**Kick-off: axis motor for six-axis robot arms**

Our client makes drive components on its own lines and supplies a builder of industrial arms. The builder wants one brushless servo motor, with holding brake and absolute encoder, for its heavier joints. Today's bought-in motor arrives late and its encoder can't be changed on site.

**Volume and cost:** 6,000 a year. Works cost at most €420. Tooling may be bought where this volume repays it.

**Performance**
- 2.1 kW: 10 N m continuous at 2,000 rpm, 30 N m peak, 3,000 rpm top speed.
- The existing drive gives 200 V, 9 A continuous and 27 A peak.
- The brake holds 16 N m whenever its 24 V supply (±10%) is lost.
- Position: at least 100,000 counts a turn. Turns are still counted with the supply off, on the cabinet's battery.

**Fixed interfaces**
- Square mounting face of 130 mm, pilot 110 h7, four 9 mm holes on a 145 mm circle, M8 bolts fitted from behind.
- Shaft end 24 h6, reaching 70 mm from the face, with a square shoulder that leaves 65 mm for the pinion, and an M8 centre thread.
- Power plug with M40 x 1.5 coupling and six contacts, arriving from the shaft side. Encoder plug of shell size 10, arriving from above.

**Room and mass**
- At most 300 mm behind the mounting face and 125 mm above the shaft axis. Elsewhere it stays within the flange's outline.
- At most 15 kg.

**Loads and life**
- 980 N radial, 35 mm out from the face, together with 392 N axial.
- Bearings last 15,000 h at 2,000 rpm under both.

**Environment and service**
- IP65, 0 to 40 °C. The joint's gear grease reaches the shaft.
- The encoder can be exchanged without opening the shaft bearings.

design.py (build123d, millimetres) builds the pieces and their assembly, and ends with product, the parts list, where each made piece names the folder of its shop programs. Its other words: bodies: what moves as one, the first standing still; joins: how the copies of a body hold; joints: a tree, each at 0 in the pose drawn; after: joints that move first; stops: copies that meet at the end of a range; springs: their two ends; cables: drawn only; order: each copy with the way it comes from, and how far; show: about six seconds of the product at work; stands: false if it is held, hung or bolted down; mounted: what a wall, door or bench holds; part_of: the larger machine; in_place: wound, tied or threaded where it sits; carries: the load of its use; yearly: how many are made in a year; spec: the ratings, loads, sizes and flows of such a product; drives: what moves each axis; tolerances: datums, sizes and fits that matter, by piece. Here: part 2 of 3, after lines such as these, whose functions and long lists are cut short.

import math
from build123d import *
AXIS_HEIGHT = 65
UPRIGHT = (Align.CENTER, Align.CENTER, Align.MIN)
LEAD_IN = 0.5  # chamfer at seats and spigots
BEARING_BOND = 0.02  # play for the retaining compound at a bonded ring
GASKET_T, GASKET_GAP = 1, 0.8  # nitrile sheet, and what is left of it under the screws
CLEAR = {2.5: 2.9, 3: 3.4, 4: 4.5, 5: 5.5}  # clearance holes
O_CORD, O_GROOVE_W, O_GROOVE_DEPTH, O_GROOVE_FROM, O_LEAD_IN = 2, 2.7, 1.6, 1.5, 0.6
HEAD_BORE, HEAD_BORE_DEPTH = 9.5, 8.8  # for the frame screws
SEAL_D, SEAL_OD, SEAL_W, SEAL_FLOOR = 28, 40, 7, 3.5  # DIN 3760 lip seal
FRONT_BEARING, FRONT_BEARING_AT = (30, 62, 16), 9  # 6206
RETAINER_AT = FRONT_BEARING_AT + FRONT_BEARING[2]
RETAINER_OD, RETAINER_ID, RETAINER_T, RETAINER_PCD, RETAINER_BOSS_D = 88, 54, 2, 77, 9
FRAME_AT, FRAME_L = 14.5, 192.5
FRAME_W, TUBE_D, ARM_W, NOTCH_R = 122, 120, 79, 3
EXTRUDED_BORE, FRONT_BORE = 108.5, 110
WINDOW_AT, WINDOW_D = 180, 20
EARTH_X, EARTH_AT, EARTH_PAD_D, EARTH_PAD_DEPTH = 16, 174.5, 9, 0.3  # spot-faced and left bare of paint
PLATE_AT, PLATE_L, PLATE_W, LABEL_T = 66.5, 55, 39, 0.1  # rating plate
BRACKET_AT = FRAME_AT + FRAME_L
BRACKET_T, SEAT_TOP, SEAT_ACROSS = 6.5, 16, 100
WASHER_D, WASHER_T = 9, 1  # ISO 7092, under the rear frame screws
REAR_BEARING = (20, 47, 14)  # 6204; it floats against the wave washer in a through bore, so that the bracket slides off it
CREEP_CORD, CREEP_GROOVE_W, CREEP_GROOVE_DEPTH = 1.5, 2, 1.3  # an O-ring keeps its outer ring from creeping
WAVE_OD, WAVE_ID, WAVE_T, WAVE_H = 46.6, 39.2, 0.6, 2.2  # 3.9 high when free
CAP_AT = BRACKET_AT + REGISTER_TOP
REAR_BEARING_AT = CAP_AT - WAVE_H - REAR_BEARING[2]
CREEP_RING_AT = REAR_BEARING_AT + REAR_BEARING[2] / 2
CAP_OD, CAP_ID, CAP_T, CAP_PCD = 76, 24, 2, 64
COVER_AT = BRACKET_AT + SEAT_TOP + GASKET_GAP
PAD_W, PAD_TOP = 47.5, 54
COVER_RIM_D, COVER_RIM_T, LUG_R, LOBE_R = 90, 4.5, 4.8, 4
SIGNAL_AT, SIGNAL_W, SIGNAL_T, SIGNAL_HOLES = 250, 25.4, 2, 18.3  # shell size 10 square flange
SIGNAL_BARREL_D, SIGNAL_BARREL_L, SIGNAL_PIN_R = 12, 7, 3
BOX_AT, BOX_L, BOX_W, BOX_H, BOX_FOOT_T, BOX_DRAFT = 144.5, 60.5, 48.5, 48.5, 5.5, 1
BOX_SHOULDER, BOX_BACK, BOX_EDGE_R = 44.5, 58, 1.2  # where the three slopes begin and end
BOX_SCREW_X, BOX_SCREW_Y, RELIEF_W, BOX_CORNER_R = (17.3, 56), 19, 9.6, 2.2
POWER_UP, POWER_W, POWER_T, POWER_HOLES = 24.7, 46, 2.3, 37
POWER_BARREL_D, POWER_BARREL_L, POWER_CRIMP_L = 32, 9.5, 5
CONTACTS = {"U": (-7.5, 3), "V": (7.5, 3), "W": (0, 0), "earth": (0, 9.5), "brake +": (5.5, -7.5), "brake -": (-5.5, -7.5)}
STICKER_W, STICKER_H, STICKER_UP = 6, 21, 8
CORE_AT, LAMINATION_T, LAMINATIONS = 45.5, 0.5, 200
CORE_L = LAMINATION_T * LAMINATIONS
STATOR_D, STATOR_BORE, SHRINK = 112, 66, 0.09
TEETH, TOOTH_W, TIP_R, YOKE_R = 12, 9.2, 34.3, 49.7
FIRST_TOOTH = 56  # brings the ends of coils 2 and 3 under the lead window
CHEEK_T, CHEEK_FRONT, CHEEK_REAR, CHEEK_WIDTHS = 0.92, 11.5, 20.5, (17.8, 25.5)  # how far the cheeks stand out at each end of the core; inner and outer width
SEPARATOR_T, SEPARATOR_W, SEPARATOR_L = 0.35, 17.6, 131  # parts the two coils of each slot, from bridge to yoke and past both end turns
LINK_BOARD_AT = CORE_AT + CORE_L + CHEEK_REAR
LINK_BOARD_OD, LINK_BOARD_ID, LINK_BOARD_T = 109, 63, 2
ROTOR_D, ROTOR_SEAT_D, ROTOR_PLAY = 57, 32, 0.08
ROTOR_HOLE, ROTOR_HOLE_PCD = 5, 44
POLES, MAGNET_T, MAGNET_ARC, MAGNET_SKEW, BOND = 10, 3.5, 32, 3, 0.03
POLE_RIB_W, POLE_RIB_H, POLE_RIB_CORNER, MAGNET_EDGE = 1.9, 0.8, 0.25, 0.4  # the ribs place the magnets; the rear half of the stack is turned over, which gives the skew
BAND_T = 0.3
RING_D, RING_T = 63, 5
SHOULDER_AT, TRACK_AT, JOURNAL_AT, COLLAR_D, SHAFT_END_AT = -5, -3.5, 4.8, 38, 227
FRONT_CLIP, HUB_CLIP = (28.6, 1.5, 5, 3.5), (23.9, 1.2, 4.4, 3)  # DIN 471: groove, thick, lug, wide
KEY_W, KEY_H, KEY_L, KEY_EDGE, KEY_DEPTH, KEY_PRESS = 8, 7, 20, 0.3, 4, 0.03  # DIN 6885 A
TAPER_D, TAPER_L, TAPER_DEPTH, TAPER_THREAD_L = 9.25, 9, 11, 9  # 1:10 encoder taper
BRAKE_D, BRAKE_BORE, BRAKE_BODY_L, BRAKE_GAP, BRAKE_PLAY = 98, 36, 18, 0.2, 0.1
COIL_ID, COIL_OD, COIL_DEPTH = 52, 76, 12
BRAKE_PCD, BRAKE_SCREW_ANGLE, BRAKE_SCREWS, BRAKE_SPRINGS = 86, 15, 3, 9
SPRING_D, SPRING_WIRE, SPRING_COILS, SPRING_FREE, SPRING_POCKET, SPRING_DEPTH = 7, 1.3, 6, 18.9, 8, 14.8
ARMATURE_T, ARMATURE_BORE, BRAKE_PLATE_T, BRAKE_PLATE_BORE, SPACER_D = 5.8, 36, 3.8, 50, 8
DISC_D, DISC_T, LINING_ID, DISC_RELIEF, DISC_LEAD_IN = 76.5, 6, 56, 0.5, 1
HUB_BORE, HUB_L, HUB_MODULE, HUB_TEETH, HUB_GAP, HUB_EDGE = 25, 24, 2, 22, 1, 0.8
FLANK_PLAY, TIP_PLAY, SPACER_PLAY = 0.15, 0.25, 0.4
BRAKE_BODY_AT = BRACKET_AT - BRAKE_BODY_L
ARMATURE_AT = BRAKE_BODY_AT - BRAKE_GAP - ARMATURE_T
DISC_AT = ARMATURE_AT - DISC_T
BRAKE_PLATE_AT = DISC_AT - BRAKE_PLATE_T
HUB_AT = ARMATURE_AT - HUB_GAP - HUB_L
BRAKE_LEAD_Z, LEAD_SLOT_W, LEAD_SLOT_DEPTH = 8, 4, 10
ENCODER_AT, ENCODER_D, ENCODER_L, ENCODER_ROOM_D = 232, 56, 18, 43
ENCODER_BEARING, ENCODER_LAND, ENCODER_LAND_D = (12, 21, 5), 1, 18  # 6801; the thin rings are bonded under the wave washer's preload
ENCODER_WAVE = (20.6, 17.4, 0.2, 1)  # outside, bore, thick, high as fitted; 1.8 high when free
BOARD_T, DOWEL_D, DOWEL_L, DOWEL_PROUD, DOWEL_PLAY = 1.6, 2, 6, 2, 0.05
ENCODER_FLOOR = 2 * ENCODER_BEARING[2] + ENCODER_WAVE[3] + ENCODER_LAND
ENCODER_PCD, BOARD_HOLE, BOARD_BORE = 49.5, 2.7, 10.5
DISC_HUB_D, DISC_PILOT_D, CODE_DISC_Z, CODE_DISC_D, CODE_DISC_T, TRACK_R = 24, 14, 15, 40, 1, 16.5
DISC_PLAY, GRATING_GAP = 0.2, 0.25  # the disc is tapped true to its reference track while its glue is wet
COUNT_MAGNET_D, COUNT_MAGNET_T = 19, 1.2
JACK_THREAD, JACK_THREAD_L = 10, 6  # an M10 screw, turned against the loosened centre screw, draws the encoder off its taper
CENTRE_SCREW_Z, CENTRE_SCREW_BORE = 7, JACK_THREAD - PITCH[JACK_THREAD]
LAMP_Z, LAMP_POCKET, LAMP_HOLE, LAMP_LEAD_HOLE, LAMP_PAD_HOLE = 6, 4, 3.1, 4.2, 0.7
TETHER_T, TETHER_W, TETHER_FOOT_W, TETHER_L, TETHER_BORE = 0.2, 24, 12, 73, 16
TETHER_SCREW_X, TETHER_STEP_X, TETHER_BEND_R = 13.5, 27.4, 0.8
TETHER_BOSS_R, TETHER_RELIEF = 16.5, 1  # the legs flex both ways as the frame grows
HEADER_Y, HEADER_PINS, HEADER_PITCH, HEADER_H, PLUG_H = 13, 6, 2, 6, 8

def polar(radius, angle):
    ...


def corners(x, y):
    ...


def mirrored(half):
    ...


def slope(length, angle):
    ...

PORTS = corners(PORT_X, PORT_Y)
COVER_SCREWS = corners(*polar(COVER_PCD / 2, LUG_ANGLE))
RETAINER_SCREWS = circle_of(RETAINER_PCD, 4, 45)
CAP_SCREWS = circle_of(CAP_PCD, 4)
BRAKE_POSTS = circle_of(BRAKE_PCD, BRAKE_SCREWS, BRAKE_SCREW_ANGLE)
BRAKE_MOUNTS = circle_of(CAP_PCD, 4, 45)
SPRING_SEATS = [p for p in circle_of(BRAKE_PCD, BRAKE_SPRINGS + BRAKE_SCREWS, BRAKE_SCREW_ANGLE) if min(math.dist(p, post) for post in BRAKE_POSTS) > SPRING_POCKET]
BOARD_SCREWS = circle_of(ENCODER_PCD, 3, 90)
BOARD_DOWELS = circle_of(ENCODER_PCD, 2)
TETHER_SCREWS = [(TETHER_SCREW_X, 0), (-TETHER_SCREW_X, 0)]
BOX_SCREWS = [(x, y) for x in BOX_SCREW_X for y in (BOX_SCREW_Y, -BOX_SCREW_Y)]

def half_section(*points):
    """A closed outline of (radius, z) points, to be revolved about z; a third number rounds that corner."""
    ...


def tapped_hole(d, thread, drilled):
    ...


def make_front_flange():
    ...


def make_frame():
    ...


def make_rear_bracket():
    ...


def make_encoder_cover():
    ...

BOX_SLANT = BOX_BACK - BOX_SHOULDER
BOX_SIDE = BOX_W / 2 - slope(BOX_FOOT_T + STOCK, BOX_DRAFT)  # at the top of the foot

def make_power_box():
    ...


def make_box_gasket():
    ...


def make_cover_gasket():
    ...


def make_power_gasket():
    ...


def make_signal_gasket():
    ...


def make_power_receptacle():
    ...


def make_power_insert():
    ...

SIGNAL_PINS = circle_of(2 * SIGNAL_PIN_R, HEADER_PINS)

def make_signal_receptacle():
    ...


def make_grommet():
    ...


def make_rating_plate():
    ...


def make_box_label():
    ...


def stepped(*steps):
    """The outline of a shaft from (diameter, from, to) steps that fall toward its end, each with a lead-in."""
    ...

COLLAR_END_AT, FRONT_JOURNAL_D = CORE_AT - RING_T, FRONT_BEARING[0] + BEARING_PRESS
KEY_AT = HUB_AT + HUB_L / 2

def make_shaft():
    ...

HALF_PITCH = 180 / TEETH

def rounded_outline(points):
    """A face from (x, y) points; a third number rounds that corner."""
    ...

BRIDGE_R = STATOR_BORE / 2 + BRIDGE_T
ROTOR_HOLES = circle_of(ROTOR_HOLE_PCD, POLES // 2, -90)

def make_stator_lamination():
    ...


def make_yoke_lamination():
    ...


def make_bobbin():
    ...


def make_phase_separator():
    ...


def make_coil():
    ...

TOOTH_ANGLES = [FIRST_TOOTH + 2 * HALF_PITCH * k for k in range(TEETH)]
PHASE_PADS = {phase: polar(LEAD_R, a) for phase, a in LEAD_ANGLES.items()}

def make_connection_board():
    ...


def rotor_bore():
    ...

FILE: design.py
def make_rotor_lamination():
    with BuildPart() as lamination:
        with BuildSketch() as outline:
            Circle(ROTOR_D / 2)
            with PolarLocations(ROTOR_D / 2, POLES, 90 + MAGNET_SKEW / 2):
                Rectangle(2 * POLE_RIB_H, POLE_RIB_W)
            fillet([v for v in outline.vertices() if abs(v.Y) > 0.01], POLE_RIB_CORNER)
            add(rotor_bore(), mode=Mode.SUBTRACT)
            with Locations(*ROTOR_HOLES):
                Circle(ROTOR_HOLE / 2, mode=Mode.SUBTRACT)
        extrude(amount=LAMINATION_T)
    return lamination.part


def tube(bore, outside, length, edge=0):
    with BuildPart() as ring:
        with BuildSketch():
            Circle(outside / 2)
            Circle(bore / 2, mode=Mode.SUBTRACT)
        extrude(amount=length)
        if edge:
            chamfer(ring.edges().filter_by(GeomType.CIRCLE), edge)
    return ring.part


def make_balance_ring():
    return tube(ROTOR_SEAT_D, RING_D, RING_T, LEAD_IN)


MAGNET_L, MAGNET_R = CORE_L / 2, ROTOR_D / 2 + BOND + MAGNET_T
MAGNET_ANGLES = [[90 + side * MAGNET_SKEW / 2 + (k + 0.5) * 360 / POLES - MAGNET_ARC / 2 for k in range(POLES)] for side in (1, -1)]


def make_magnet():
    with BuildPart() as magnet:
        revolve(half_section((MAGNET_R - MAGNET_T, 0), (MAGNET_R, 0), (MAGNET_R, MAGNET_L), (MAGNET_R - MAGNET_T, MAGNET_L)), Axis.Z, MAGNET_ARC)
        chamfer(magnet.edges().filter_by(Axis.Z), MAGNET_EDGE)
    return magnet.part


def make_magnet_band():
    return tube(2 * MAGNET_R, 2 * (MAGNET_R + BAND_T), CORE_L)


def ring_plate(outside, bore, thickness, places, hole):
    with BuildPart() as plate:
        with BuildSketch():
            Circle(outside / 2)
            Circle(bore / 2, mode=Mode.SUBTRACT)
            with Locations(*places):
                Circle(hole / 2, mode=Mode.SUBTRACT)
        extrude(amount=thickness)
    return plate.part


def make_bearing_retainer():
    return ring_plate(RETAINER_OD, RETAINER_ID, RETAINER_T, RETAINER_SCREWS, CLEAR[4])


def make_bearing_cap():
    with BuildPart() as cap:  # also screens the encoder from the brake's field
        add(ring_plate(CAP_OD, CAP_ID, CAP_T, CAP_SCREWS, CLEAR[3]))
        with Locations(*BRAKE_MOUNTS):
            Hole(CLEAR[4] / 2)
    return cap.part


# ---------------------------------------------------------------- brake

POST_THREAD = (12, 14)  # tapped, drilled


def make_brake_body():
    with BuildPart() as body:
        add(tube(BRAKE_BORE, BRAKE_D - BRAKE_PLAY, BRAKE_BODY_L, LEAD_IN))
        add(tube(COIL_ID, COIL_OD, COIL_DEPTH), mode=Mode.SUBTRACT)
        with BuildSketch():
            with Locations(*SPRING_SEATS):
                Circle(SPRING_POCKET / 2)
        extrude(amount=SPRING_DEPTH, mode=Mode.SUBTRACT)
        with Locations(*[Pos(x, y) * Rot(180, 0, 0) for x, y in BRAKE_POSTS]):
            add(tapped_hole(4, *POST_THREAD), mode=Mode.SUBTRACT)
        with Locations(*BRAKE_MOUNTS):
            Hole(4 / 2)  # M4, through the floor of the groove
        with Locations((0, (COIL_OD + BRAKE_D) / 4, 0)):  # open to the pole face, so that the coil drops in with its leads on
            Box(LEAD_SLOT_W, (BRAKE_D - COIL_OD) / 2 + 2, LEAD_SLOT_DEPTH, align=UPRIGHT, mode=Mode.SUBTRACT)
    return body.part


def make_brake_coil():
    return tube(COIL_ID + 0.2, COIL_OD - 0.2, COIL_DEPTH - 0.5, 0.3)


def make_brake_spring():
    return tube(SPRING_D - 2 * SPRING_WIRE, SPRING_D, SPRING_DEPTH + BRAKE_GAP)


def armature_outline():
    with BuildSketch() as outline:
        Circle(BRAKE_D / 2)
        with PolarLocations(BRAKE_PCD / 2 + 5, BRAKE_SCREWS, BRAKE_SCREW_ANGLE):  # slides on the spacers, which take its torque
            SlotCenterToCenter(10, SPACER_D + SPACER_PLAY, mode=Mode.SUBTRACT)
        fillet([v for v in outline.vertices() if math.hypot(v.X, v.Y) > BRAKE_D / 2 - 0.01 and abs(v.Y) > 0.01], 1.5)
    return outline.sketch


def make_brake_armature():
    with BuildPart() as armature:
        extrude(armature_outline(), amount=ARMATURE_T)
        Hole(ARMATURE_BORE / 2)
    return armature.part


SUNK_HEAD_D = 9  # ISO 10642 M4


def make_brake_plate():
    with BuildPart() as plate:
        add(tube(BRAKE_PLATE_BORE, BRAKE_D, BRAKE_PLATE_T))
        with Locations(*[Pos(x, y) * Rot(180, 0, 0) for x, y in BRAKE_POSTS]):
            CounterSinkHole(CLEAR[4] / 2, SUNK_HEAD_D / 2, counter_sink_angle=90)
    return plate.part


SPACER_L, SPACER_EDGE = BRAKE_BODY_AT - DISC_AT, 0.3


def make_brake_spacer():
    return tube(CLEAR[4], SPACER_D, SPACER_L, SPACER_EDGE)


def spline_outline(play=0.0, clearance=0.0):
    """The hub's involute spline, 30 degrees; the friction disc's bore is the same with play on the flanks and clearance at tip and root."""
    pitch, alpha = HUB_MODULE * HUB_TEETH / 2, math.radians(30)
    base, root, tip = pitch * math.cos(alpha), HUB_ROOT_R + clearance, HUB_TIP_R + clearance
    involute = lambda a: math.tan(a) - a
    half = lambda r: math.degrees(math.pi / 2 / HUB_TEETH + play / pitch + involute(alpha) - involute(math.acos(base / r)))
    step = 360 / HUB_TEETH
    with BuildSketch() as teeth:
        with BuildLine():
            for a in (k * step for k in range(HUB_TEETH)):
                for side in (-1, 1):
                    ThreePointArc(*[polar(r, a + side * half(r)) for r in (root, pitch, tip)])
                ThreePointArc(*[polar(tip, a + side * half(tip)) for side in (-1, 0, 1)])
                ThreePointArc(polar(root, a + half(root)), polar(root, a + step / 2), polar(root, a + step - half(root)))
        make_face()
    return teeth.sketch


def hub_bore(d):
    with BuildSketch() as bore:
        Circle(d / 2)
        Rectangle(KEY_W + 0.04, HUB_BORE / 2 + KEY_H - KEY_DEPTH + 0.3, align=(Align.CENTER, Align.MAX))
    return bore.sketch


HUB_TIP_R, HUB_ROOT_R = HUB_MODULE * (HUB_TEETH / 2 + 0.5), HUB_MODULE * (HUB_TEETH / 2 - 0.6)
HUB_LEAD_IN = [(HUB_TIP_R - HUB_EDGE, HUB_L), (HUB_TIP_R + 0.3, HUB_L - HUB_EDGE - 0.3)]
HUB_MOUTH = [(HUB_BORE / 2 + HUB_EDGE, 0), (HUB_BORE / 2 - 0.3, HUB_EDGE + 0.3)]  # leads the hub on, and clears the fillet at the shaft's shoulder


def make_brake_hub():
    with BuildPart() as hub:
        extrude(spline_outline(), amount=HUB_L, dir=(0, 0, 1))
        extrude(hub_bore(HUB_BORE), amount=HUB_L, mode=Mode.SUBTRACT)
        revolve(half_section(*HUB_LEAD_IN, (HUB_LEAD_IN[1][0], HUB_L)), Axis.Z, mode=Mode.SUBTRACT)
        revolve(half_section(*HUB_MOUTH, (HUB_MOUTH[1][0], 0)), Axis.Z, mode=Mode.SUBTRACT)
    return hub.part


def friction_disc_moulding(stock):
    r, lining, web, bore = DISC_D / 2, LINING_ID / 2, DISC_T - DISC_RELIEF, HUB_ROOT_R + TIP_PLAY
    lead_in = [(bore - 0.3, DISC_RELIEF + DISC_LEAD_IN + 0.3), (bore + DISC_LEAD_IN, DISC_RELIEF)]
    with BuildPart() as disc:
        revolve(half_section(*lead_in, (lining - DISC_RELIEF, DISC_RELIEF), (lining + stock, -stock), (r - 0.15, -stock), (r, DISC_T / 2), (r - 0.15, DISC_T + stock),
                             (lining + stock, DISC_T + stock), (lining - DISC_RELIEF, web), (bore - 0.3, web)), Axis.Z)
        extrude(spline_outline(FLANK_PLAY, TIP_PLAY), amount=DISC_T, dir=(0, 0, 1), mode=Mode.SUBTRACT)
    return disc.part


def make_friction_disc():
    return friction_disc_moulding(0)  # both linings are faced, since their distance sets the air gap


# ---------------------------------------------------------------- encoder

TAPER_Z = SHAFT_END_AT - ENCODER_AT
ENCODER_SHAFT_TOP = ENCODER_L - 0.6
ENCODER_SHAFT_OUTSIDE = [((TAPER_D - TAPER_L / 10) / 2, TAPER_Z - TAPER_L), (TAPER_D / 2 + 0.05, TAPER_Z + 1), *stepped((ENCODER_BEARING[0] - BEARING_BOND, ENCODER_FLOOR, TAPER_Z + 1))[::-1],
                         (DISC_PILOT_D / 2, ENCODER_FLOOR), (DISC_PILOT_D / 2, ENCODER_FLOOR + 0.6), (DISC_HUB_D / 2, ENCODER_FLOOR + 0.6), (DISC_HUB_D / 2, CODE_DISC_Z)]
DISC_PILOT_R = (DISC_PILOT_D - DISC_PLAY) / 2
ENCODER_SHAFT_PILOT = [(DISC_PILOT_R, CODE_DISC_Z), (DISC_PILOT_R, ENCODER_SHAFT_TOP - 0.2), (DISC_PILOT_R - 0.2, ENCODER_SHAFT_TOP)]


def make_encoder_shaft():
    bore, run_out = CLEAR[4] / 2, ENCODER_SHAFT_TOP - JACK_THREAD_L
    with BuildPart() as shaft:
        revolve(half_section((bore, TAPER_Z - TAPER_L), *ENCODER_SHAFT_OUTSIDE, *ENCODER_SHAFT_PILOT, (JACK_THREAD / 2, ENCODER_SHAFT_TOP), (JACK_THREAD / 2, run_out),
                             (CENTRE_SCREW_BORE / 2, run_out), (CENTRE_SCREW_BORE / 2, CENTRE_SCREW_Z), (bore, CENTRE_SCREW_Z)), Axis.Z)
    return shaft.part


def encoder_bearing_seat(mouth, way, extra=0):
    r, floor = (ENCODER_BEARING[1] + BEARING_BOND) / 2, mouth + way * (ENCODER_BEARING[2] + extra)
    return [(r + 0.3, mouth), (r, mouth + way * 0.3), (r, floor), (ENCODER_LAND_D / 2, floor)]


ENCODER_FRONT_SEAT = encoder_bearing_seat(0, 1, ENCODER_WAVE[3])
ENCODER_FRONT = [(TETHER_BOSS_R, 0), (TETHER_BOSS_R, TETHER_RELIEF), (ENCODER_D / 2 - 0.3, TETHER_RELIEF), (ENCODER_D / 2, TETHER_RELIEF + 0.3)]
ENCODER_REAR_SEAT = [(ENCODER_ROOM_D / 2, ENCODER_L), (ENCODER_ROOM_D / 2, ENCODER_FLOOR), *encoder_bearing_seat(ENCODER_FLOOR, -1)]
ENCODER_THREAD = (7, 8.5)  # tapped, drilled
DOWEL_DRILL, DOWEL_REAMED, DOWEL_DRILLED = 1.85, 4.5, 5.5
LAMP_AT, LAMP_LEADS_AT = (0, -TRACK_R), (0, -ENCODER_PCD / 2)
LAMP_PADS = [(x, LAMP_LEADS_AT[1]) for x in (-0.9, 0.9)]


def dowel_hole():
    r, core = DOWEL_D / 2, DOWEL_DRILL / 2
    with BuildPart() as hole:
        revolve(half_section((0, 0), (r, 0), (r, -DOWEL_REAMED), (core, -DOWEL_REAMED), (core, -DOWEL_DRILLED), (0, -DOWEL_DRILLED - slope(core, 20))), Axis.Z)
    return hole.part


def make_encoder_body():
    r = ENCODER_D / 2
    with BuildPart() as body:
        revolve(half_section(*ENCODER_FRONT_SEAT[::-1], *ENCODER_FRONT, (r, ENCODER_L - 0.3), (r - 0.3, ENCODER_L), *ENCODER_REAR_SEAT), Axis.Z)
        with Locations(Pos(*LAMP_AT) * Rot(180, 0, 0)):
            CounterBoreHole(LAMP_HOLE / 2, LAMP_POCKET / 2, LAMP_Z + 1)
        with Locations(LAMP_LEADS_AT):
            Hole(LAMP_LEAD_HOLE / 2)
        with Locations(*[(x, y, ENCODER_L) for x, y in BOARD_SCREWS], *[Pos(x, y) * Rot(180, 0, 0) for x, y in TETHER_SCREWS]):
            add(tapped_hole(2.5, *ENCODER_THREAD), mode=Mode.SUBTRACT)
        with Locations(*[(x, y, ENCODER_L) for x, y in BOARD_DOWELS]):
            add(dowel_hole(), mode=Mode.SUBTRACT)
    return body.part


def folded_strip(middle_line, thickness, inner_radius):
    """The section of a folded strip, from its middle line."""
    with BuildSketch() as strip:
        with BuildLine():
            FilletPolyline(*middle_line, radius=inner_radius + thickness / 2)
        trace(line_width=thickness)
    return strip.sketch


TETHER_DROP = ENCODER_AT - TETHER_T - CAP_AT - CAP_T
TETHER_LINE = [(side * x, z - TETHER_T / 2) for side in (-1, 1) for x, z in ((TETHER_L / 2, -TETHER_DROP), (TETHER_STEP_X, -TETHER_DROP), (TETHER_STEP_X, 0))[::-side]]
TETHER_PLAN = [(TETHER_L / 2, TETHER_FOOT_W / 2, 2), (TETHER_SCREW_X + 3, TETHER_FOOT_W / 2, 3), (TETHER_BORE / 2 - 2, TETHER_W / 2, 6)]


def make_encoder_tether():
    half = [*TETHER_PLAN, *[(-x, y, r) for x, y, r in TETHER_PLAN[::-1]]]
    with BuildPart() as tether:
        extrude(Plane.XZ * folded_strip(TETHER_LINE, TETHER_T, TETHER_BEND_R), amount=TETHER_W, both=True)
        extrude(rounded_outline(mirrored(half)), amount=2 * TETHER_DROP, both=True, mode=Mode.INTERSECT)
        Hole(TETHER_BORE / 2)
        with Locations(*TETHER_SCREWS):
            Hole(CLEAR[2.5] / 2)
        with Locations(*CAP_SCREWS[::2]):
            Hole(CLEAR[3] / 2)
    return tether.part


def make_code_disc():
    return tube(DISC_PILOT_D, CODE_DISC_D, CODE_DISC_T)


def make_count_magnet():
    return tube(2 * (DISC_PILOT_R + BOND), COUNT_MAGNET_D, COUNT_MAGNET_T)


def make_lamp():
    with BuildPart() as lamp:
        revolve(half_section((0, 0), (1.9, 0), (1.9, 1), (1.5, 1), (1.5, 5.16, 1.45), (0, 5.16)), Axis.Z)
        with GridLocations(2.5, 0, 2, 1):
            Box(0.5, 0.5, 4, align=(Align.CENTER, Align.CENTER, Align.MAX))
    return lamp.part


def make_photo_sensor():
    reach = ENCODER_L - CODE_DISC_Z - CODE_DISC_T - GRATING_GAP
    with BuildPart() as sensor:
        Box(5, 5, 0.9, align=(Align.CENTER, Align.CENTER, Align.MAX))
        with Locations((0, 0, -0.9)):
            Box(4, 4, reach - 0.9, align=(Align.CENTER, Align.CENTER, Align.MAX))  # the fixed grating
    return sensor.part


def make_encoder_board():
    with BuildPart() as board:
        add(ring_plate(ENCODER_D, BOARD_BORE, BOARD_T, BOARD_SCREWS, BOARD_HOLE))
        with Locations(*LAMP_PADS):
            Hole(LAMP_PAD_HOLE / 2)
        with Locations(*BOARD_DOWELS):
            Hole((DOWEL_D + DOWEL_PLAY) / 2)
    return board.part


HEADER_W = HEADER_PITCH * (HEADER_PINS + 1)


def plug_section(play):
    with BuildSketch() as section:
        Rectangle(HEADER_W - 1.2 + play, 3.4 + play)
        with Locations((0, 1.7)):
            Rectangle(6 + play, 1.6)  # key
    return section.sketch


def make_header():
    with BuildPart() as header:
        Box(HEADER_W, 5, HEADER_H, align=UPRIGHT)
        extrude(Plane.XY.offset(1.5) * plug_section(0.02), amount=HEADER_H, mode=Mode.SUBTRACT)
    return header.part


def make_plug():
    with BuildPart() as plug:
        extrude(Plane.XY.offset(1.5) * plug_section(0), amount=PLUG_H - 1.5)
        with Locations((0, 0, PLUG_H)):
            Box(HEADER_W, 4.5, 1, align=(Align.CENTER, Align.CENTER, Align.MAX))  # finger grip
    return plug.part


# ---------------------------------------------------------------- standard parts

def screw_shank(d, length):
    return [(0, -length), (0.38 * d, -length), (d / 2, 0.12 * d - length), (d / 2, 0)]


def cap_screw(d, length):
    """ISO 4762"""
    head, key = {3: (5.5, 2.5), 4: (7, 3), 5: (8.5, 4)}[d]
    with BuildPart() as screw:
        revolve(half_section(*screw_shank(d, length), (head / 2, 0), (head / 2, 0.9 * d), (head / 2 - 0.1 * d, d), (0, d)), Axis.Z)
        with BuildSketch(Plane.XY.offset(d)):
            RegularPolygon(key / 2, 6, major_radius=False)
        extrude(amount=-0.55 * d, mode=Mode.SUBTRACT)
    return screw.part


def pan_screw(d, length):
    """ISO 7045"""
    head, high = {2.5: (5, 2.1), 3: (5.6, 2.4), 4: (8, 3.1)}[d]
    with BuildPart() as screw:
        revolve(half_section(*screw_shank(d, length), (head / 2, 0), (head / 2, high, 0.6 * high), (0, high)), Axis.Z)
        with BuildSketch(Plane.XY.offset(high)):
            Rectangle(0.5 * head, 0.12 * head)
            Rectangle(0.12 * head, 0.5 * head)
        extrude(amount=-0.55 * high, mode=Mode.SUBTRACT)
    return screw.part


def countersunk_screw(d, length):
    """ISO 10642"""
    with BuildPart() as screw:
        revolve(half_section(*screw_shank(d, length)[:-1], (d / 2, -0.62 * d), (1.12 * d, 0), (0, 0)), Axis.Z)
        with BuildSketch():
            RegularPolygon(0.31 * d, 6, major_radius=False)
        extrude(amount=-0.44 * d, mode=Mode.SUBTRACT)
    return screw.part


def inner_ring(bore, outside, width):
    return tube(bore, bore + 0.32 * (outside - bore), width)


def outer_ring(bore, outside, width):
    """With the balls and the two seals, which lie below its faces."""
    gap, race, r = bore / 2 + 0.16 * (outside - bore) + 0.3, outside / 2 - 0.16 * (outside - bore), outside / 2
    with BuildPart() as ring:
        revolve(half_section((gap, 0.3), (race, 0.3), (race, 0), (r, 0, 0.3), (r, width, 0.3), (race, width), (race, width - 0.3), (gap, width - 0.3)), Axis.Z)
    return ring.part


def circlip(groove, thick, lug, wide):
    inner, gap, lug_w, hole = groove / 2, 4.2, 4, 2
    across = (gap + lug_w) / 2
    with BuildPart() as ring:
        with BuildSketch() as flat:
            with Locations((0, 0.2 * wide)):
                Circle(inner + 0.8 * wide)  # thins toward its lugs
            with Locations((-across, -0.6 * inner), (across, -0.6 * inner)):
                Rectangle(lug_w, inner + lug, align=(Align.CENTER, Align.MAX))
            Circle(inner + lug, mode=Mode.INTERSECT)
            Circle(inner, mode=Mode.SUBTRACT)
            Rectangle(gap, inner + 2 * lug, align=(Align.CENTER, Align.MAX), mode=Mode.SUBTRACT)
            fillet(flat.vertices(), 0.15 * wide)
            with Locations(*[(x, -math.sqrt((inner + lug - hole) ** 2 - across**2)) for x in (-across, across)]):
                Circle(hole / 2, mode=Mode.SUBTRACT)
        extrude(amount=thick)
    return ring.part


def make_key():
    with BuildPart() as key:
        with BuildSketch():
            SlotOverall(KEY_L, KEY_W)
        extrude(amount=KEY_H)
        chamfer(key.faces().sort_by(Axis.Z)[0].edges() + key.faces().sort_by(Axis.Z)[-1].edges(), KEY_EDGE)
    return key.part


def o_ring(outside, cord=O_CORD):
    with BuildPart() as ring:
        Torus((outside - cord) / 2, cord / 2)
    return ring.part


def make_dowel():
    """ISO 2338"""
    with BuildPart() as dowel:
        Cylinder(DOWEL_D / 2, DOWEL_L, align=UPRIGHT)
        chamfer(dowel.edges().filter_by(GeomType.CIRCLE), 0.1 * DOWEL_D)
    return dowel.part


def make_lip_seal():
    r, h, w = SEAL_D / 2, (SEAL_OD - SEAL_D) / 2, SEAL_W
    case = [(0.93, 0), (1, 0.1), (1, 0.9), (0.93, 1), (0.76, 1), (0.72, 0.95), (0.72, 0.28)]
    lip = [(0.3, 0.28), (0.25, 0.42), (0.3, 0.56), (0.3, 0.76), (0.36, 0.8), (0.36, 0.88), (0.3, 0.95), (0.23, 0.95), (0, 0.72), (0.205, 0.28), (0.22, 0)]
    with BuildPart() as seal:
        revolve(half_section(*[(r + a * h, b * w) for a, b in case], *[(r + a * w, b * w) for a, b in lip]), Axis.Z)
        with Locations((0, 0, 0.66 * w)):
            Torus(r + 0.34 * w, 0.07 * w)  # garter spring
    return seal.part


def wave_washer(outside, bore, thick, high):
    rise = (high - thick) / 2
    wave = lambda d: Edge.make_spline([(*polar(d / 2, a), rise + rise * math.cos(math.radians(3 * a))) for a in range(0, 360, 10)], periodic=True)
    with BuildPart() as washer:
        extrude(Face.make_surface_from_curves(wave(bore), wave(outside)), amount=thick, dir=(0, 0, 1))
    return washer.part


def spring_washer(bore, outside, thick):
    """DIN 127 B, pressed flat"""
    with BuildPart() as washer:
        add(tube(bore, outside, thick))
        with Locations(Pos(outside / 2, 0, thick / 2) * Rot(30, 0, 0)):
            Box(outside / 2, 0.25, 4 * thick, mode=Mode.SUBTRACT)
    return washer.part


def serrated_washer(bore, outside, high):
    """DIN 6798 A, as high as it stands with its teeth bitten in"""
    with BuildPart() as washer:
        add(tube(bore, outside, high))
        with PolarLocations(outside / 2, 10):
            Box((outside - bore) / 2, 0.4, 4 * high, mode=Mode.SUBTRACT)
    return washer.part


LOCK_M3, LOCK_M4 = (3.1, 6.2, 0.8), (4.1, 7.6, 0.9)
SERRATED_M3, SERRATED_M4 = (3.2, 6, 0.8), (4.3, 8, 1)
LUG_T, LUG_L, LUG_TUBE = 1.6, 14, 4.2


def make_earth_lug():
    with BuildPart() as lug:
        with BuildSketch():
            Circle(4)
            Rectangle(LUG_L - 5, LUG_TUBE - 1, align=(Align.MIN, Align.CENTER))
            Circle(4.3 / 2, mode=Mode.SUBTRACT)
        extrude(amount=LUG_T)
        with BuildSketch(Plane.YZ.offset(LUG_L)):  # crimp barrel
            with Locations((0, LUG_TUBE / 2)):
                Circle(LUG_TUBE / 2)
                Circle(1.3, mode=Mode.SUBTRACT)
        extrude(amount=-7)
    return lug.part


# ---------------------------------------------------------------- places

MOTOR = Plane((0, 0, AXIS_HEIGHT), x_dir=(0, 1, 0), z_dir=(1, 0, 0)).location
FLIP = Rot(180, 0, 0)
TOP = AXIS_HEIGHT + FRAME_W / 2
BOX = Pos(BOX_AT, 0, TOP + GASKET_GAP)
POWER = BOX * Plane((-GASKET_GAP, 0, POWER_UP), x_dir=(0, -1, 0), z_dir=(-1, 0, 0)).location
SIGNAL = Pos(SIGNAL_AT, 0, AXIS_HEIGHT + PAD_TOP + GASKET_GAP)
UNDER = Pos(0, 0, -(GASKET_GAP + GASKET_T) / 2)  # a gasket under the piece that squeezes it
EARTH = Pos(EARTH_AT, EARTH_X, TOP - EARTH_PAD_DEPTH + SERRATED_M4[2]) * Rot(0, 0, -8)
BOARD_TOP_AT = ENCODER_AT + ENCODER_L + BOARD_T
SEPARATOR = Plane((BRIDGE_R + SEPARATOR_W / 2, -SEPARATOR_T / 2, SEPARATOR_L / 2 - CHEEK_FRONT), x_dir=(0, 0, 1), z_dir=(0, 1, 0)).location
TURNED_OVER = Pos(0, 0, LAMINATION_T) * Rot(0, 180, 0)
O_RING_Z = O_GROOVE_FROM + O_GROOVE_W / 2
STICKER = BOX * Pos(BOX_BACK, BOX_SLANT - BOX_SIDE, BOX_FOOT_T) * Rot(0, 0, 45) * Rot(90 - BOX_DRAFT, 0, 0) * Pos(-STICKER_W / 2 - BOX_CORNER_R / 2, STICKER_UP + STICKER_H / 2 - BOX_FOOT_T)


def at(z, x=0, y=0, turn=0):
    return MOTOR * Pos(x, y, z) * Rot(0, 0, turn)


if __name__ == "__main__":
    stator_lamination, yoke_lamination, rotor_lamination = make_stator_lamination(), make_yoke_lamination(), make_rotor_lamination()
    bobbin, coil, separator = make_bobbin(), make_coil(), make_phase_separator()
    lock_washer, box_washer, dowel, fixing_screw = spring_washer(*LOCK_M3), serrated_washer(*SERRATED_M3), make_dowel(), cap_screw(4, 25)
    magnet, ring, spring, spacer, washer = make_magnet(), make_balance_ring(), make_brake_spring(), make_brake_spacer(), tube(5.3, WASHER_D, WASHER_T)
    frame_screw, retainer_screw, brake_screw, cover_screw = cap_screw(5, 20), pan_screw(4, 10), countersunk_screw(4, 25), cap_screw(3, 12)
    box_screw, short_screw, signal_screw, tether_screw = pan_screw(3, 12), pan_screw(3, 8), pan_screw(2.5, 6), pan_screw(2.5, 6)
    small_inner, small_outer = inner_ring(*ENCODER_BEARING), outer_ring(*ENCODER_BEARING)
    encoder_bearings = [ENCODER_AT, ENCODER_AT + ENCODER_FLOOR - ENCODER_BEARING[2]]

    sheets = [CORE_AT + k * LAMINATION_T for k in range(LAMINATIONS)]
    assembly = Compound(children=[
        at(FRAME_AT) * make_frame(),  # Frame-1
        at(0) * make_front_flange(),  # Front flange-1
        at(BRACKET_AT) * make_rear_bracket(),  # Rear bracket-1
        at(COVER_AT) * make_encoder_cover(),  # Encoder cover-1
        BOX * make_power_box(),  # Power box-1
        at(FRAME_AT + O_RING_Z) * o_ring(FRONT_BORE),  # Front O-ring-1
        at(BRACKET_AT - O_RING_Z) * o_ring(STATOR_D),  # Rear O-ring-1
        at(COVER_AT) * UNDER * make_cover_gasket(),  # Cover gasket-1
        BOX * UNDER * make_box_gasket(),  # Box gasket-1
        POWER * UNDER * make_power_gasket(),  # Power gasket-1
        SIGNAL * UNDER * make_signal_gasket(),  # Signal gasket-1
        POWER * make_power_receptacle(),  # Power receptacle-1
        POWER * make_power_insert(),  # Power insert-1
        SIGNAL * make_signal_receptacle(),  # Signal receptacle-1
        Pos(WINDOW_AT, 0, TOP) * make_grommet(),  # Grommet-1
        EARTH * make_earth_lug(),  # Earth lug-1
        Pos(PLATE_AT, 0, TOP) * make_rating_plate(),  # Rating plate-1
        STICKER * make_box_label(),  # Box label-1
        *[at(z, turn=FIRST_TOOTH) * stator_lamination for z in sheets],  # Stator lamination
        *[at(z, turn=FIRST_TOOTH) * yoke_lamination for z in sheets],  # Yoke lamination
        *[at(CORE_AT, turn=a) * bobbin for a in TOOTH_ANGLES],  # Bobbin
        *[at(CORE_AT, turn=a) * coil for a in TOOTH_ANGLES],  # Coil
        *[at(CORE_AT, turn=a + HALF_PITCH) * SEPARATOR * separator for a in TOOTH_ANGLES],  # Phase separator
        at(LINK_BOARD_AT) * make_connection_board(),  # Connection board-1
        at(0) * make_shaft(),  # Shaft-1
        *[at(z) * rotor_lamination for z in sheets[:LAMINATIONS // 2]],  # Rotor lamination
        *[at(z) * TURNED_OVER * rotor_lamination for z in sheets[LAMINATIONS // 2:]],  # Rotor lamination
        *[at(z) * ring for z in (COLLAR_END_AT, CORE_AT + CORE_L)],  # Balance ring
        *[at(CORE_AT + row * MAGNET_L, turn=a) * magnet for row in (0, 1) for a in MAGNET_ANGLES[row]],  # Magnet
        at(CORE_AT) * make_magnet_band(),  # Magnet band-1
        at(SEAL_FLOOR) * FLIP * make_lip_seal(),  # Lip seal-1
        at(FRONT_BEARING_AT - FRONT_CLIP[1]) * circlip(*FRONT_CLIP),  # Front circlip-1
        at(FRONT_BEARING_AT) * inner_ring(*FRONT_BEARING),  # Front bearing inner-1
        at(FRONT_BEARING_AT) * outer_ring(*FRONT_BEARING),  # Front bearing outer-1
        at(RETAINER_AT) * make_bearing_retainer(),  # Bearing retainer-1
        at(REAR_BEARING_AT) * inner_ring(*REAR_BEARING),  # Rear bearing inner-1
        at(REAR_BEARING_AT) * outer_ring(*REAR_BEARING),  # Rear bearing outer-1
        at(CAP_AT - WAVE_H) * wave_washer(WAVE_OD, WAVE_ID, WAVE_T, WAVE_H),  # Wave washer-1
        at(CREEP_RING_AT) * o_ring(REAR_BEARING[1] + 2 * CREEP_CORD, CREEP_CORD),  # Bearing O-ring-1
        at(CAP_AT) * make_bearing_cap(),  # Bearing cap-1
        at(KEY_AT, 0, KEY_DEPTH - HUB_BORE / 2) * Rot(90, 0, 90) * make_key(),  # Hub key-1
        at(HUB_AT) * make_brake_hub(),  # Brake hub-1
        at(HUB_AT + HUB_L) * circlip(*HUB_CLIP),  # Hub circlip-1
        at(BRAKE_BODY_AT) * make_brake_body(),  # Brake body-1
        at(BRAKE_BODY_AT + 0.5) * make_brake_coil(),  # Brake coil-1
        *[at(BRAKE_BODY_AT - BRAKE_GAP, *p) * spring for p in SPRING_SEATS],  # Brake spring
        *[at(DISC_AT, *p) * spacer for p in BRAKE_POSTS],  # Brake spacer
        at(ARMATURE_AT) * make_brake_armature(),  # Brake armature-1
        at(DISC_AT) * make_friction_disc(),  # Friction disc-1
        at(BRAKE_PLATE_AT) * make_brake_plate(),  # Brake plate-1
        at(ENCODER_AT) * make_encoder_body(),  # Encoder body-1
        at(ENCODER_AT) * make_encoder_shaft(),  # Encoder shaft-1
        *[at(z) * small_inner for z in encoder_bearings],  # Encoder bearing inner
        *[at(z) * small_outer for z in encoder_bearings],  # Encoder bearing outer
        at(ENCODER_AT + ENCODER_BEARING[2]) * wave_washer(*ENCODER_WAVE),  # Encoder wave washer-1
        *[at(ENCODER_AT + ENCODER_L + DOWEL_PROUD - DOWEL_L, *p) * dowel for p in BOARD_DOWELS],  # Board dowel
        at(ENCODER_AT) * make_encoder_tether(),  # Encoder tether-1
        at(ENCODER_AT + LAMP_Z, *LAMP_AT) * make_lamp(),  # Encoder lamp-1
        at(ENCODER_AT + CODE_DISC_Z) * make_code_disc(),  # Code disc-1
        at(ENCODER_AT + CODE_DISC_Z + CODE_DISC_T) * make_count_magnet(),  # Count magnet-1
        at(ENCODER_AT + ENCODER_L, *LAMP_AT) * make_photo_sensor(),  # Photo sensor-1
        at(ENCODER_AT + ENCODER_L) * make_encoder_board(),  # Encoder board-1
        at(BOARD_TOP_AT, 0, HEADER_Y) * make_header(),  # Encoder header-1
        at(BOARD_TOP_AT, 0, HEADER_Y) * make_plug(),  # Encoder plug-1
        *[at(HEAD_BORE_DEPTH, *p) * FLIP * frame_screw for p in PORTS],  # Frame screw
        *[at(BRACKET_AT + BRACKET_T + WASHER_T, *p) * frame_screw for p in PORTS],  # Frame screw
        *[at(BRACKET_AT + BRACKET_T, *p) * washer for p in PORTS],  # Frame washer
        *[at(RETAINER_AT + RETAINER_T, *p) * retainer_screw for p in RETAINER_SCREWS],  # Retainer screw
        *[at(BRAKE_PLATE_AT, *p) * FLIP * brake_screw for p in BRAKE_POSTS],  # Brake screw
        *[at(CAP_AT + CAP_T, *p) * fixing_screw for p in BRAKE_MOUNTS],  # Brake fixing screw
        *[at(CAP_AT + CAP_T + (TETHER_T if k % 2 == 0 else 0), *p) * short_screw for k, p in enumerate(CAP_SCREWS)],  # Cap screw
        at(ENCODER_AT + CENTRE_SCREW_Z) * cap_screw(4, 30),  # Centre screw-1
        *[at(ENCODER_AT - TETHER_T, *p) * FLIP * tether_screw for p in TETHER_SCREWS],  # Encoder screw
        *[at(BOARD_TOP_AT, *p) * tether_screw for p in BOARD_SCREWS],  # Encoder screw
        *[at(COVER_AT + COVER_RIM_T, *p) * lock_washer for p in COVER_SCREWS],  # Lock washer
        *[BOX * Pos(*p, BOX_FOOT_T) * box_washer for p in BOX_SCREWS],  # Box washer
        *[at(COVER_AT + COVER_RIM_T + LOCK_M3[2], *p) * cover_screw for p in COVER_SCREWS],  # Cover screw
        *[SIGNAL * Pos(*p, SIGNAL_T) * signal_screw for p in corners(SIGNAL_HOLES / 2, SIGNAL_HOLES / 2)],  # Signal screw
        *[BOX * Pos(*p, BOX_FOOT_T + SERRATED_M3[2]) * box_screw for p in BOX_SCREWS],  # Box screw
        *[POWER * Pos(*p, POWER_T) * short_screw for p in corners(POWER_HOLES / 2, POWER_HOLES / 2)],  # Power screw
        EARTH * Pos(0, 0, -SERRATED_M4[2]) * serrated_washer(*SERRATED_M4),  # Contact washer-1
        EARTH * Pos(0, 0, LUG_T) * spring_washer(*LOCK_M4),  # Earth washer-1
        EARTH * Pos(0, 0, LUG_T + LOCK_M4[2]) * retainer_screw,  # Earth screw-1
    ])


# ---------------------------------------------------------------- product

FORWARD, REARWARD, UP, DOWN = [-1, 0, 0], [1, 0, 0], [0, 0, 1], [0, 0, -1]
PAINT, NITRILE = "#2b2b2d paint", "black rubber"


def copies(name, last, first=1):
    return [f"{name}-{k}" for k in range(first, last + 1)]


def point(z, x=0, y=0):
    return [z, x, AXIS_HEIGHT + y]


def made(name, material, finish, **more):
    return {name: {"folder": name.lower().replace(" ", "_"), "material": material, "finish": finish, **more}}


def bought(name, sold_as, material=None, finish=None, grams=None, **more):
    given = {"material": material, "finish": finish, "grams": grams}
    return {name: {"bought": sold_as, **{k: v for k, v in given.items() if v}, **more}}


def put(names, way=None, travel=None):
    return {"put": [names] if isinstance(names, str) else names, **({"from": way, "travel": travel} if way else {})}


def stack(name, pack):
    """The die stacks the sheets as it blanks them, and their varnish is baked."""
    return {"group": name, "steps": [put(pack[0]), *[put(copy, REARWARD, 2) for copy in pack[1:]]]}


def wound_tooth(k):
    """The bobbin is wound on a spindle, then pushed onto its tooth from outside."""
    winding = {"group": f"tooth {k}", "steps": [put(f"Bobbin-{k}"), {"put": [f"Coil-{k}"], "in_place": "wound"}]}
    return [winding, put(f"@tooth {k}", [0, *polar(1, TOOTH_ANGLES[k - 1])], 20)]


def held_length(radius, length, band):
    """A ring's rear face, held to its front face."""
    return {"datums": [[0, radius, 0]], "features": [{"at": [0, radius, length], "place": band}]}


def wire(d, colour, *way):
    return {"d": d, "finish": f"{colour} plastic", "through": [["stator", place, direction] for place, direction in way]}


def contact(name):
    x, y = CONTACTS[name]
    return [BOX_AT - GASKET_GAP + POWER_BARREL_L + POWER_CRIMP_L, -x, TOP + GASKET_GAP + POWER_UP + y]


def phase_lead(phase, colour):
    """With a loop in the box, so that the receptacle comes out far enough to be unplugged."""
    (x, y), end, rise, bend = PHASE_PADS[phase], contact(phase), WINDOW_AT - 3, 9
    return wire(2.6, colour, (point(LINK_BOARD_AT + LINK_BOARD_T, x, y), REARWARD), ([rise, 0.6 * x, TOP - 1], UP), ([rise + bend, 0.8 * x, end[2] - 2 * bend], REARWARD),
                ([rise + 2 * bend, 0.8 * x, end[2] - bend], UP), ([rise + bend, 0.9 * x, end[2]], FORWARD), (end, FORWARD))


def brake_lead(name, colour):
    end, start, rise, bend = contact(name), BRAKE_BODY_AT + BRAKE_LEAD_Z, WINDOW_AT + 5, 3.7
    side, over = math.copysign(1, end[1]), BRAKE_D / 2 + bend
    return wire(1.2, colour, (point(start, 0.7 * side, COIL_OD / 2), UP), (point(start, 0.7 * side, BRAKE_D / 2), UP), (point(start - bend, 0.7 * side, over), FORWARD),
                (point(rise + bend, 1.5 * side, over), FORWARD), (point(rise, 2.3 * side, over + bend), UP), ([rise, 2.8 * side, TOP + 1], UP), ([rise + 6, 3 * side, end[2] - 5], UP),
                ([rise + 1, 3 * side, end[2]], FORWARD), (end, FORWARD))


def earth_lead():
    """As thick as the phases, and the longest lead in the box."""
    start, end = list((EARTH * Pos(LUG_L, 0, LUG_TUBE / 2)).position), contact("earth")
    return wire(2.6, "green", (start, [1, -0.3, 0.1]), ([start[0] + 7.5, 10.5, TOP + 10.5], UP), ([start[0] + 6.5, 10.5, end[2] - 9], UP), ([start[0] - 2.5, 6, end[2]], [-1, -0.4, 0]), (end, FORWARD))


def signal_lead(pin, colour):
    """With a loop behind the board, so that the cover comes off far enough to pull the plug."""
    x, (along, across) = HEADER_PITCH * (pin - (HEADER_PINS - 1) / 2), sorted(SIGNAL_PINS, key=lambda p: -p[1])[pin]
    plane, (loop_x, loop_y) = BOARD_TOP_AT + PLUG_H + 5, (12, -10)
    r = loop_x - x
    return wire(1, colour, (point(BOARD_TOP_AT + PLUG_H, x, HEADER_Y), REARWARD), (point(plane, x, HEADER_Y - 5), DOWN), (point(plane, x, loop_y), DOWN),
                (point(plane, loop_x, loop_y - r), [0, 1, 0]), (point(plane, loop_x + r, loop_y), UP), (point(plane, loop_x + r, 8), UP),
                (point(SIGNAL_AT + 7, r - 4, 33), [-1, -1, 1.2]), (point(SIGNAL_AT + along, across, PAD_TOP + GASKET_GAP - SIGNAL_BARREL_L), UP))


def lamp_lead(side, colour):
    turn = (LAMP_AT[1] - LAMP_LEADS_AT[1]) / 2
    return wire(0.8, colour, (point(ENCODER_AT + LAMP_Z - 4, 1.25 * side, LAMP_AT[1]), FORWARD), (point(ENCODER_AT + 0.8 - turn, side, LAMP_AT[1] - turn), DOWN),
                (point(ENCODER_AT + 1, 0.7 * side, LAMP_LEADS_AT[1]), REARWARD), (point(ENCODER_AT + ENCODER_L, *LAMP_PADS[side > 0]), REARWARD))


STATOR_STACK, YOKE_STACK, ROTOR_STACK = [copies(f"{name} lamination", LAMINATIONS) for name in ("Stator", "Yoke", "Rotor")]
POWER_SET = "flanged power receptacle M40 x 1.5, keyed plug-in insert, 6 crimp pins, earth pin bonded to the shell, 600 V 40 A, IP67"
ON_AXIS = {"at": point(0), "axis": REARWARD}

product = {
    "name": "Robot servo motor 2.1 kW with brake and absolute encoder",
    "yearly": 6000,
    "part_of": "industrial robot arm",
    "stands": False,
    "mounted": ["Front flange-1"],
    "pieces": {
        **made("Frame", "aluminium 6063-T6", PAINT),
        **made("Front flange", "aluminium A380", PAINT),
        **made("Rear bracket", "aluminium A380", PAINT),
        **made("Encoder cover", "aluminium A380", PAINT),
        **made("Power box", "aluminium A380", "#3a3b3d paint"),
        **made("Cover gasket", "rubber NBR", NITRILE),
        **made("Box gasket", "rubber NBR", NITRILE),
        **made("Power gasket", "rubber NBR", NITRILE),
        **made("Signal gasket", "rubber NBR", NITRILE),
        **made("Grommet", "rubber NBR", NITRILE),
        **made("Rating plate", "PET", "white plastic"),
        **made("Box label", "PET", "#e6e0b4 plastic"),
        **made("Stator lamination", "electrical steel M400-50A", "grey steel"),
        **made("Yoke lamination", "electrical steel M400-50A", "grey steel"),
        **made("Bobbin", "PBT-GF30 V0", "#e4d8b8 plastic"),
        **made("Phase separator", "PET", "white plastic"),  # polyester film
        **made("Coil", "copper", "copper", flexible=True),  # enamelled winding wire, class F
        **made("Connection board", "FR4", "green plastic"),
        **made("Shaft", "steel C45", "bright steel"),
        **made("Rotor lamination", "electrical steel M400-50A", "grey steel"),
        **made("Balance ring", "stainless steel 303", "stainless steel"),
        **made("Bearing retainer", "steel DC01", "zinc steel"),
        **made("Bearing cap", "steel DC01", "zinc steel"),
        **made("Brake hub", "sintered steel", "grey steel"),
        **made("Brake body", "mild steel S235", "zinc steel"),
        **made("Brake spring", "spring steel", "blackened steel"),
        **made("Brake spacer", "free-cutting steel 11SMnPb30", "zinc steel"),
        **made("Brake armature", "mild steel S235", "grey steel"),
        **made("Friction disc", "bakelite", "#6b4a32 plastic"),  # moulded brake lining: phenolic resin filled with aramid and mineral fibre, friction 0.35 to 0.45 on steel
        **made("Brake plate", "mild steel S235", "grey steel"),
        **made("Encoder body", "aluminium 6061-T6", "aluminium"),
        **made("Encoder shaft", "stainless steel 303", "stainless steel"),
        **made("Encoder tether", "stainless spring steel 301", "stainless steel", flexible=True),
        **made("Encoder board", "FR4", "green plastic"),
        **bought("Magnet", "NdFeB arc magnet N38SH, nickel plated, R32 x 3.5 x 50", "neodymium magnet", "nickel", 22.2),
        **bought("Magnet band", "glass-fibre banding tape with epoxy, class F", "glass-fibre tape", "#d8c890 plastic", 12, flexible=True),
        **bought("Brake coil", "potted solenoid coil 24 V DC 20 W, 850 turns, 76 x 52 x 11.5", "copper wire in epoxy", "#b03a2e plastic", 170),  # wound and potted to order
        **bought("Code disc", "glass code disc 17 bit, 40 x 14 x 1", "glass", "clear", 2.8),
        **bought("Count magnet", "two-pole bonded NdFeB ring magnet 19 x 13.9 x 1.2, 150 C", "bonded neodymium magnet", "black plastic", 0.9),
        **bought("Encoder lamp", "infrared point-source LED with collimating lens, 3 mm, 850 nm, 50 mA, 125 C", "epoxy and glass", "clear", 0.1),
        **bought("Photo sensor", "photodiode array with grating and light control, 3.3 V, 125 C, QFN 5 x 5", "epoxy and glass", "black plastic", 0.1),
        **bought("Encoder header", "keyed 2 mm header and plug, 6 pins, 2 A", "PA6", "white plastic", 0.5),
        **bought("Encoder plug", "keyed 2 mm header and plug, 6 pins, 2 A", "PA6", "white plastic", 0.4),
        **bought("Power receptacle", POWER_SET, "plated aluminium", "#62645c paint", 55),
        **bought("Power insert", POWER_SET, "PA6-GF30 V0", "black plastic", 25),
        **bought("Signal receptacle", "flanged signal receptacle, shell size 10, 7 pins, 3 A, IP67", "plated zinc", "#222224 paint", 12),
        **bought("Earth lug", "bare ring terminal 2.5 mm2, M4", "copper", "tin", 1.2),
        **bought("Front O-ring", f"ORING {FRONT_BORE - 2 * O_CORD}x{O_CORD}"),
        **bought("Rear O-ring", f"ORING {STATOR_D - 2 * O_CORD}x{O_CORD}"),
        **bought("Bearing O-ring", f"ORING {REAR_BEARING[1]}x{CREEP_CORD}"),
        **bought("Lip seal", "rotary shaft seal 28 x 40 x 7, type A, fkm", "rubber FKM", "#5a3a2a rubber", 11),
        **bought("Front bearing inner", "ball bearing 6206 2RS, 30 x 62 x 16", "bearing steel 100Cr6", "bright steel", 60),
        **bought("Front bearing outer", "ball bearing 6206 2RS, 30 x 62 x 16", "bearing steel 100Cr6", "bright steel", 140),
        **bought("Rear bearing inner", "BEARING 6204"),
        **bought("Rear bearing outer", "BEARING 6204"),
        **bought("Encoder bearing inner", "BEARING 6801"),
        **bought("Encoder bearing outer", "BEARING 6801"),
        **bought("Wave washer", "wave spring washer for bearing 6204, 46.6 x 39.2 x 0.6, 90 N", "spring steel", "bright steel", 2.3, flexible=True),
        **bought("Encoder wave washer", "wave spring washer for bearing 6801, 20.6 x 17.4 x 0.2, 15 N", "spring steel", "bright steel", 0.15, flexible=True),
        **bought("Board dowel", f"ISO2338 {DOWEL_D}x{DOWEL_L}"),
        **bought("Front circlip", "shaft circlip DIN 471 30 x 1.5, groove 28.6 x 1.6", "spring steel", "blackened spring steel", 3.2),
        **bought("Hub circlip", "shaft circlip DIN 471 25 x 1.2, groove 23.9 x 1.3", "spring steel", "blackened spring steel", 1.9),
        **bought("Hub key", "parallel key DIN6885 A 8 x 7 x 20, steel C45", "steel C45", "bright steel", 8),
        **bought("Frame washer", "washer ISO 7092 M5, 5.3 x 9 x 1", "steel", "zinc steel", 0.3),
        **bought("Lock washer", "spring lock washer M3, DIN 127 B, 3.1 x 6.2 x 0.8", "zinc steel", "zinc steel", 0.11),
        **bought("Earth washer", "spring lock washer M4, DIN 127 B, 4.1 x 7.6 x 0.9", "zinc steel", "zinc steel", 0.18),
        **bought("Contact washer", "serrated lock washer M4, DIN 6798 A, 4.3 x 8", "zinc steel", "zinc steel", 0.14),
        **bought("Box washer", "serrated lock washer M3, DIN 6798 A, 3.2 x 6", "zinc steel", "zinc steel", 0.06),
        # Screws without a lock washer are set with medium threadlocker.
        **bought("Frame screw", "ISO4762 M5x20"),
        **bought("Retainer screw", "ISO7045 M4x10"),
        **bought("Brake screw", "ISO10642 M4x25"),
        **bought("Brake fixing screw", "ISO4762 M4x25"),
        **bought("Cap screw", "ISO7045 M3x8"),
        **bought("Centre screw", "ISO4762 M4x30"),
        **bought("Encoder screw", "ISO7045 M2.5x6"),
        **bought("Cover screw", "ISO4762 M3x12"),
        **bought("Signal screw", "ISO7045 M2.5x6", finish="blackened steel"),
        **bought("Box screw", "ISO7045 M3x12"),
        **bought("Power screw", "ISO7045 M3x8"),
        **bought("Earth screw", "ISO7045 M4x10"),
    },
    "bodies": {
        "stator": ["Frame-1"],
        "rotor": ["Shaft-1", *ROTOR_STACK, *copies("Balance ring", 2), *copies("Magnet", 2 * POLES), "Magnet band-1", "Front circlip-1", "Front bearing inner-1", "Rear bearing inner-1",
                  "Hub key-1", "Brake hub-1", "Hub circlip-1", "Encoder shaft-1", *copies("Encoder bearing inner", 2), "Code disc-1", "Count magnet-1", "Centre screw-1"],
        "armature": ["Brake armature-1"],
        "disc": ["Friction disc-1"],
    },
    "joins": [
        *[[copy, "Frame-1", "press"] for copy in YOKE_STACK],  # shrunk in
        *[[copy, "Frame-1", "glue"] for copy in YOKE_STACK[::LAMINATIONS // 4]],  # class F epoxy in the twelve flats, 9800 mm2, listed at four places
        *[[a, b, "glue"] for pack in (STATOR_STACK, YOKE_STACK, ROTOR_STACK) for a, b in zip(pack, pack[1:])],  # bonding varnish
        *[[STATOR_STACK[k], YOKE_STACK[k], "glue"] for k in (0, LAMINATIONS // 2, -1)],  # impregnating varnish along every dovetail, listed at three places
        *[[copy, STATOR_STACK[LAMINATIONS // 2], "glue"] for copy in copies("Bobbin", TEETH)],  # the same along every slot
        *[[f"Coil-{k}", f"{name}-{k}", "glue"] for name in ("Bobbin", "Phase separator") for k in range(1, TEETH + 1)],  # the same varnish
        *[[copy, "Connection board-1", "solder"] for copy in copies("Coil", TEETH)],
        *[[copy, "Shaft-1", "press"] for copy in ("Front bearing inner-1", "Rear bearing inner-1", "Hub key-1")],
        *[[copy, "Shaft-1", "glue"] for copy in ("Balance ring-1", "Balance ring-2", ROTOR_STACK[0], ROTOR_STACK[-1])],  # retaining compound along the whole seat, listed at its ends
        *[[copy, ROTOR_STACK[LAMINATIONS // 4 * (1 if k < POLES else 3)], "glue"] for k, copy in enumerate(copies("Magnet", 2 * POLES))],  # bonded along its whole length
        ["Magnet band-1", "Magnet-1", "glue"],  # cured onto all twenty magnets
        ["Front circlip-1", "Shaft-1", "snap"],
        ["Hub circlip-1", "Shaft-1", "snap"],
        ["Front bearing outer-1", "Front flange-1", "glue"],  # retaining compound against creep; the retainer takes the thrust
        ["Lip seal-1", "Front flange-1", "press"],
        ["Brake coil-1", "Brake body-1", "glue"],
        ["Grommet-1", "Frame-1", "press"],
        ["Rating plate-1", "Frame-1", "glue"],
        ["Box label-1", "Power box-1", "glue"],
        *[[copy, "Encoder shaft-1", "glue"] for copy in copies("Encoder bearing inner", 2)],
        *[[copy, "Encoder body-1", "glue"] for copy in copies("Encoder bearing outer", 2)],
        *[[copy, "Encoder body-1", "press"] for copy in copies("Board dowel", 2)],
        ["Code disc-1", "Encoder shaft-1", "glue"],
        ["Count magnet-1", "Encoder shaft-1", "glue"],
        ["Encoder lamp-1", "Encoder body-1", "glue"],
        ["Photo sensor-1", "Encoder board-1", "solder"],
        ["Encoder header-1", "Encoder board-1", "solder"],
    ],
    "joints": [
        {"name": "brake", "type": "slide", "on": "stator", "moves": "armature", **ON_AXIS, "range": [0, BRAKE_GAP]},  # the brake coil's field pulls it against the springs
        {"name": "shaft", "type": "hinge", "on": "stator", "moves": "rotor", **ON_AXIS, "after": {"brake": BRAKE_GAP, "disc": BRAKE_GAP / 2}},
        {"name": "disc", "type": "slide", "on": "rotor", "moves": "disc", **ON_AXIS, "range": [0, BRAKE_GAP], "after": {"brake": BRAKE_GAP}},  # floats on the hub's teeth
    ],
    "stops": [{"joint": "brake", "at": 0, "between": ["Brake armature-1", "Friction disc-1"]}, {"joint": "brake", "at": BRAKE_GAP, "between": ["Brake armature-1", "Brake body-1"]}],
    "springs": [{"copy": f"Brake spring-{k + 1}", "from": ["armature", point(BRAKE_BODY_AT - BRAKE_GAP, *p)], "to": ["stator", point(BRAKE_BODY_AT + SPRING_DEPTH, *p)]}
                for k, p in enumerate(SPRING_SEATS)],
    "drives": [{"joint": "shaft", "by": ["Coil-1", "Magnet-1"], "rated": 10, "peak": 30, "speed": 3000 * 6, "brake": True}],  # all coils on all magnets; rated at 2000 rpm
    # Rails; the drive with its fuses and overload trip, the battery and the stop circuit stand in the robot's cabinet.
    # U, V, W: inverter, 200 V, 9 A rated and 27 A peak; power receptacle, three 2 mm2 leads, connection board, twelve coils in star.
    # Earth: power receptacle, whose earth pin is bonded to its shell; green lead; lug on a serrated washer on the frame's bare pad. Four serrated washers on bare seats bond the box to the frame.
    # Brake: the drive's brake output, 24 V DC, 0.85 A; power receptacle, two leads, brake coil. A stop cuts it, and the springs close the brake.
    # Encoder: 5 V, 0.1 A, an RS-485 pair and a 3.6 V battery pair; signal receptacle, six leads, keyed plug, encoder board. The board regulates the lamp, up to 20 mA, and reports its own temperature.
    # The winding is guarded by the drive's overload model. Every power and brake lead ends in a crimp pin that clicks into the keyed insert.
    "cables": [
        phase_lead("U", "red"), phase_lead("V", "white"), phase_lead("W", "blue"), earth_lead(), brake_lead("brake +", "yellow"), brake_lead("brake -", "yellow"),
        *[signal_lead(pin, colour) for pin, colour in enumerate(("red", "black", "orange", "grey", "blue", "violet"))],
        lamp_lead(1, "red"), lamp_lead(-1, "black"),
    ],
    "order": [
        {"group": "stator", "steps": [
            stack("star", STATOR_STACK), put("@star"), *[step for k in range(1, TEETH + 1) for step in wound_tooth(k)],
            stack("yoke", YOKE_STACK), put("@yoke", FORWARD, 115), put(copies("Phase separator", TEETH), REARWARD, SEPARATOR_L + 5),
            put("Connection board-1", REARWARD, 10)]},
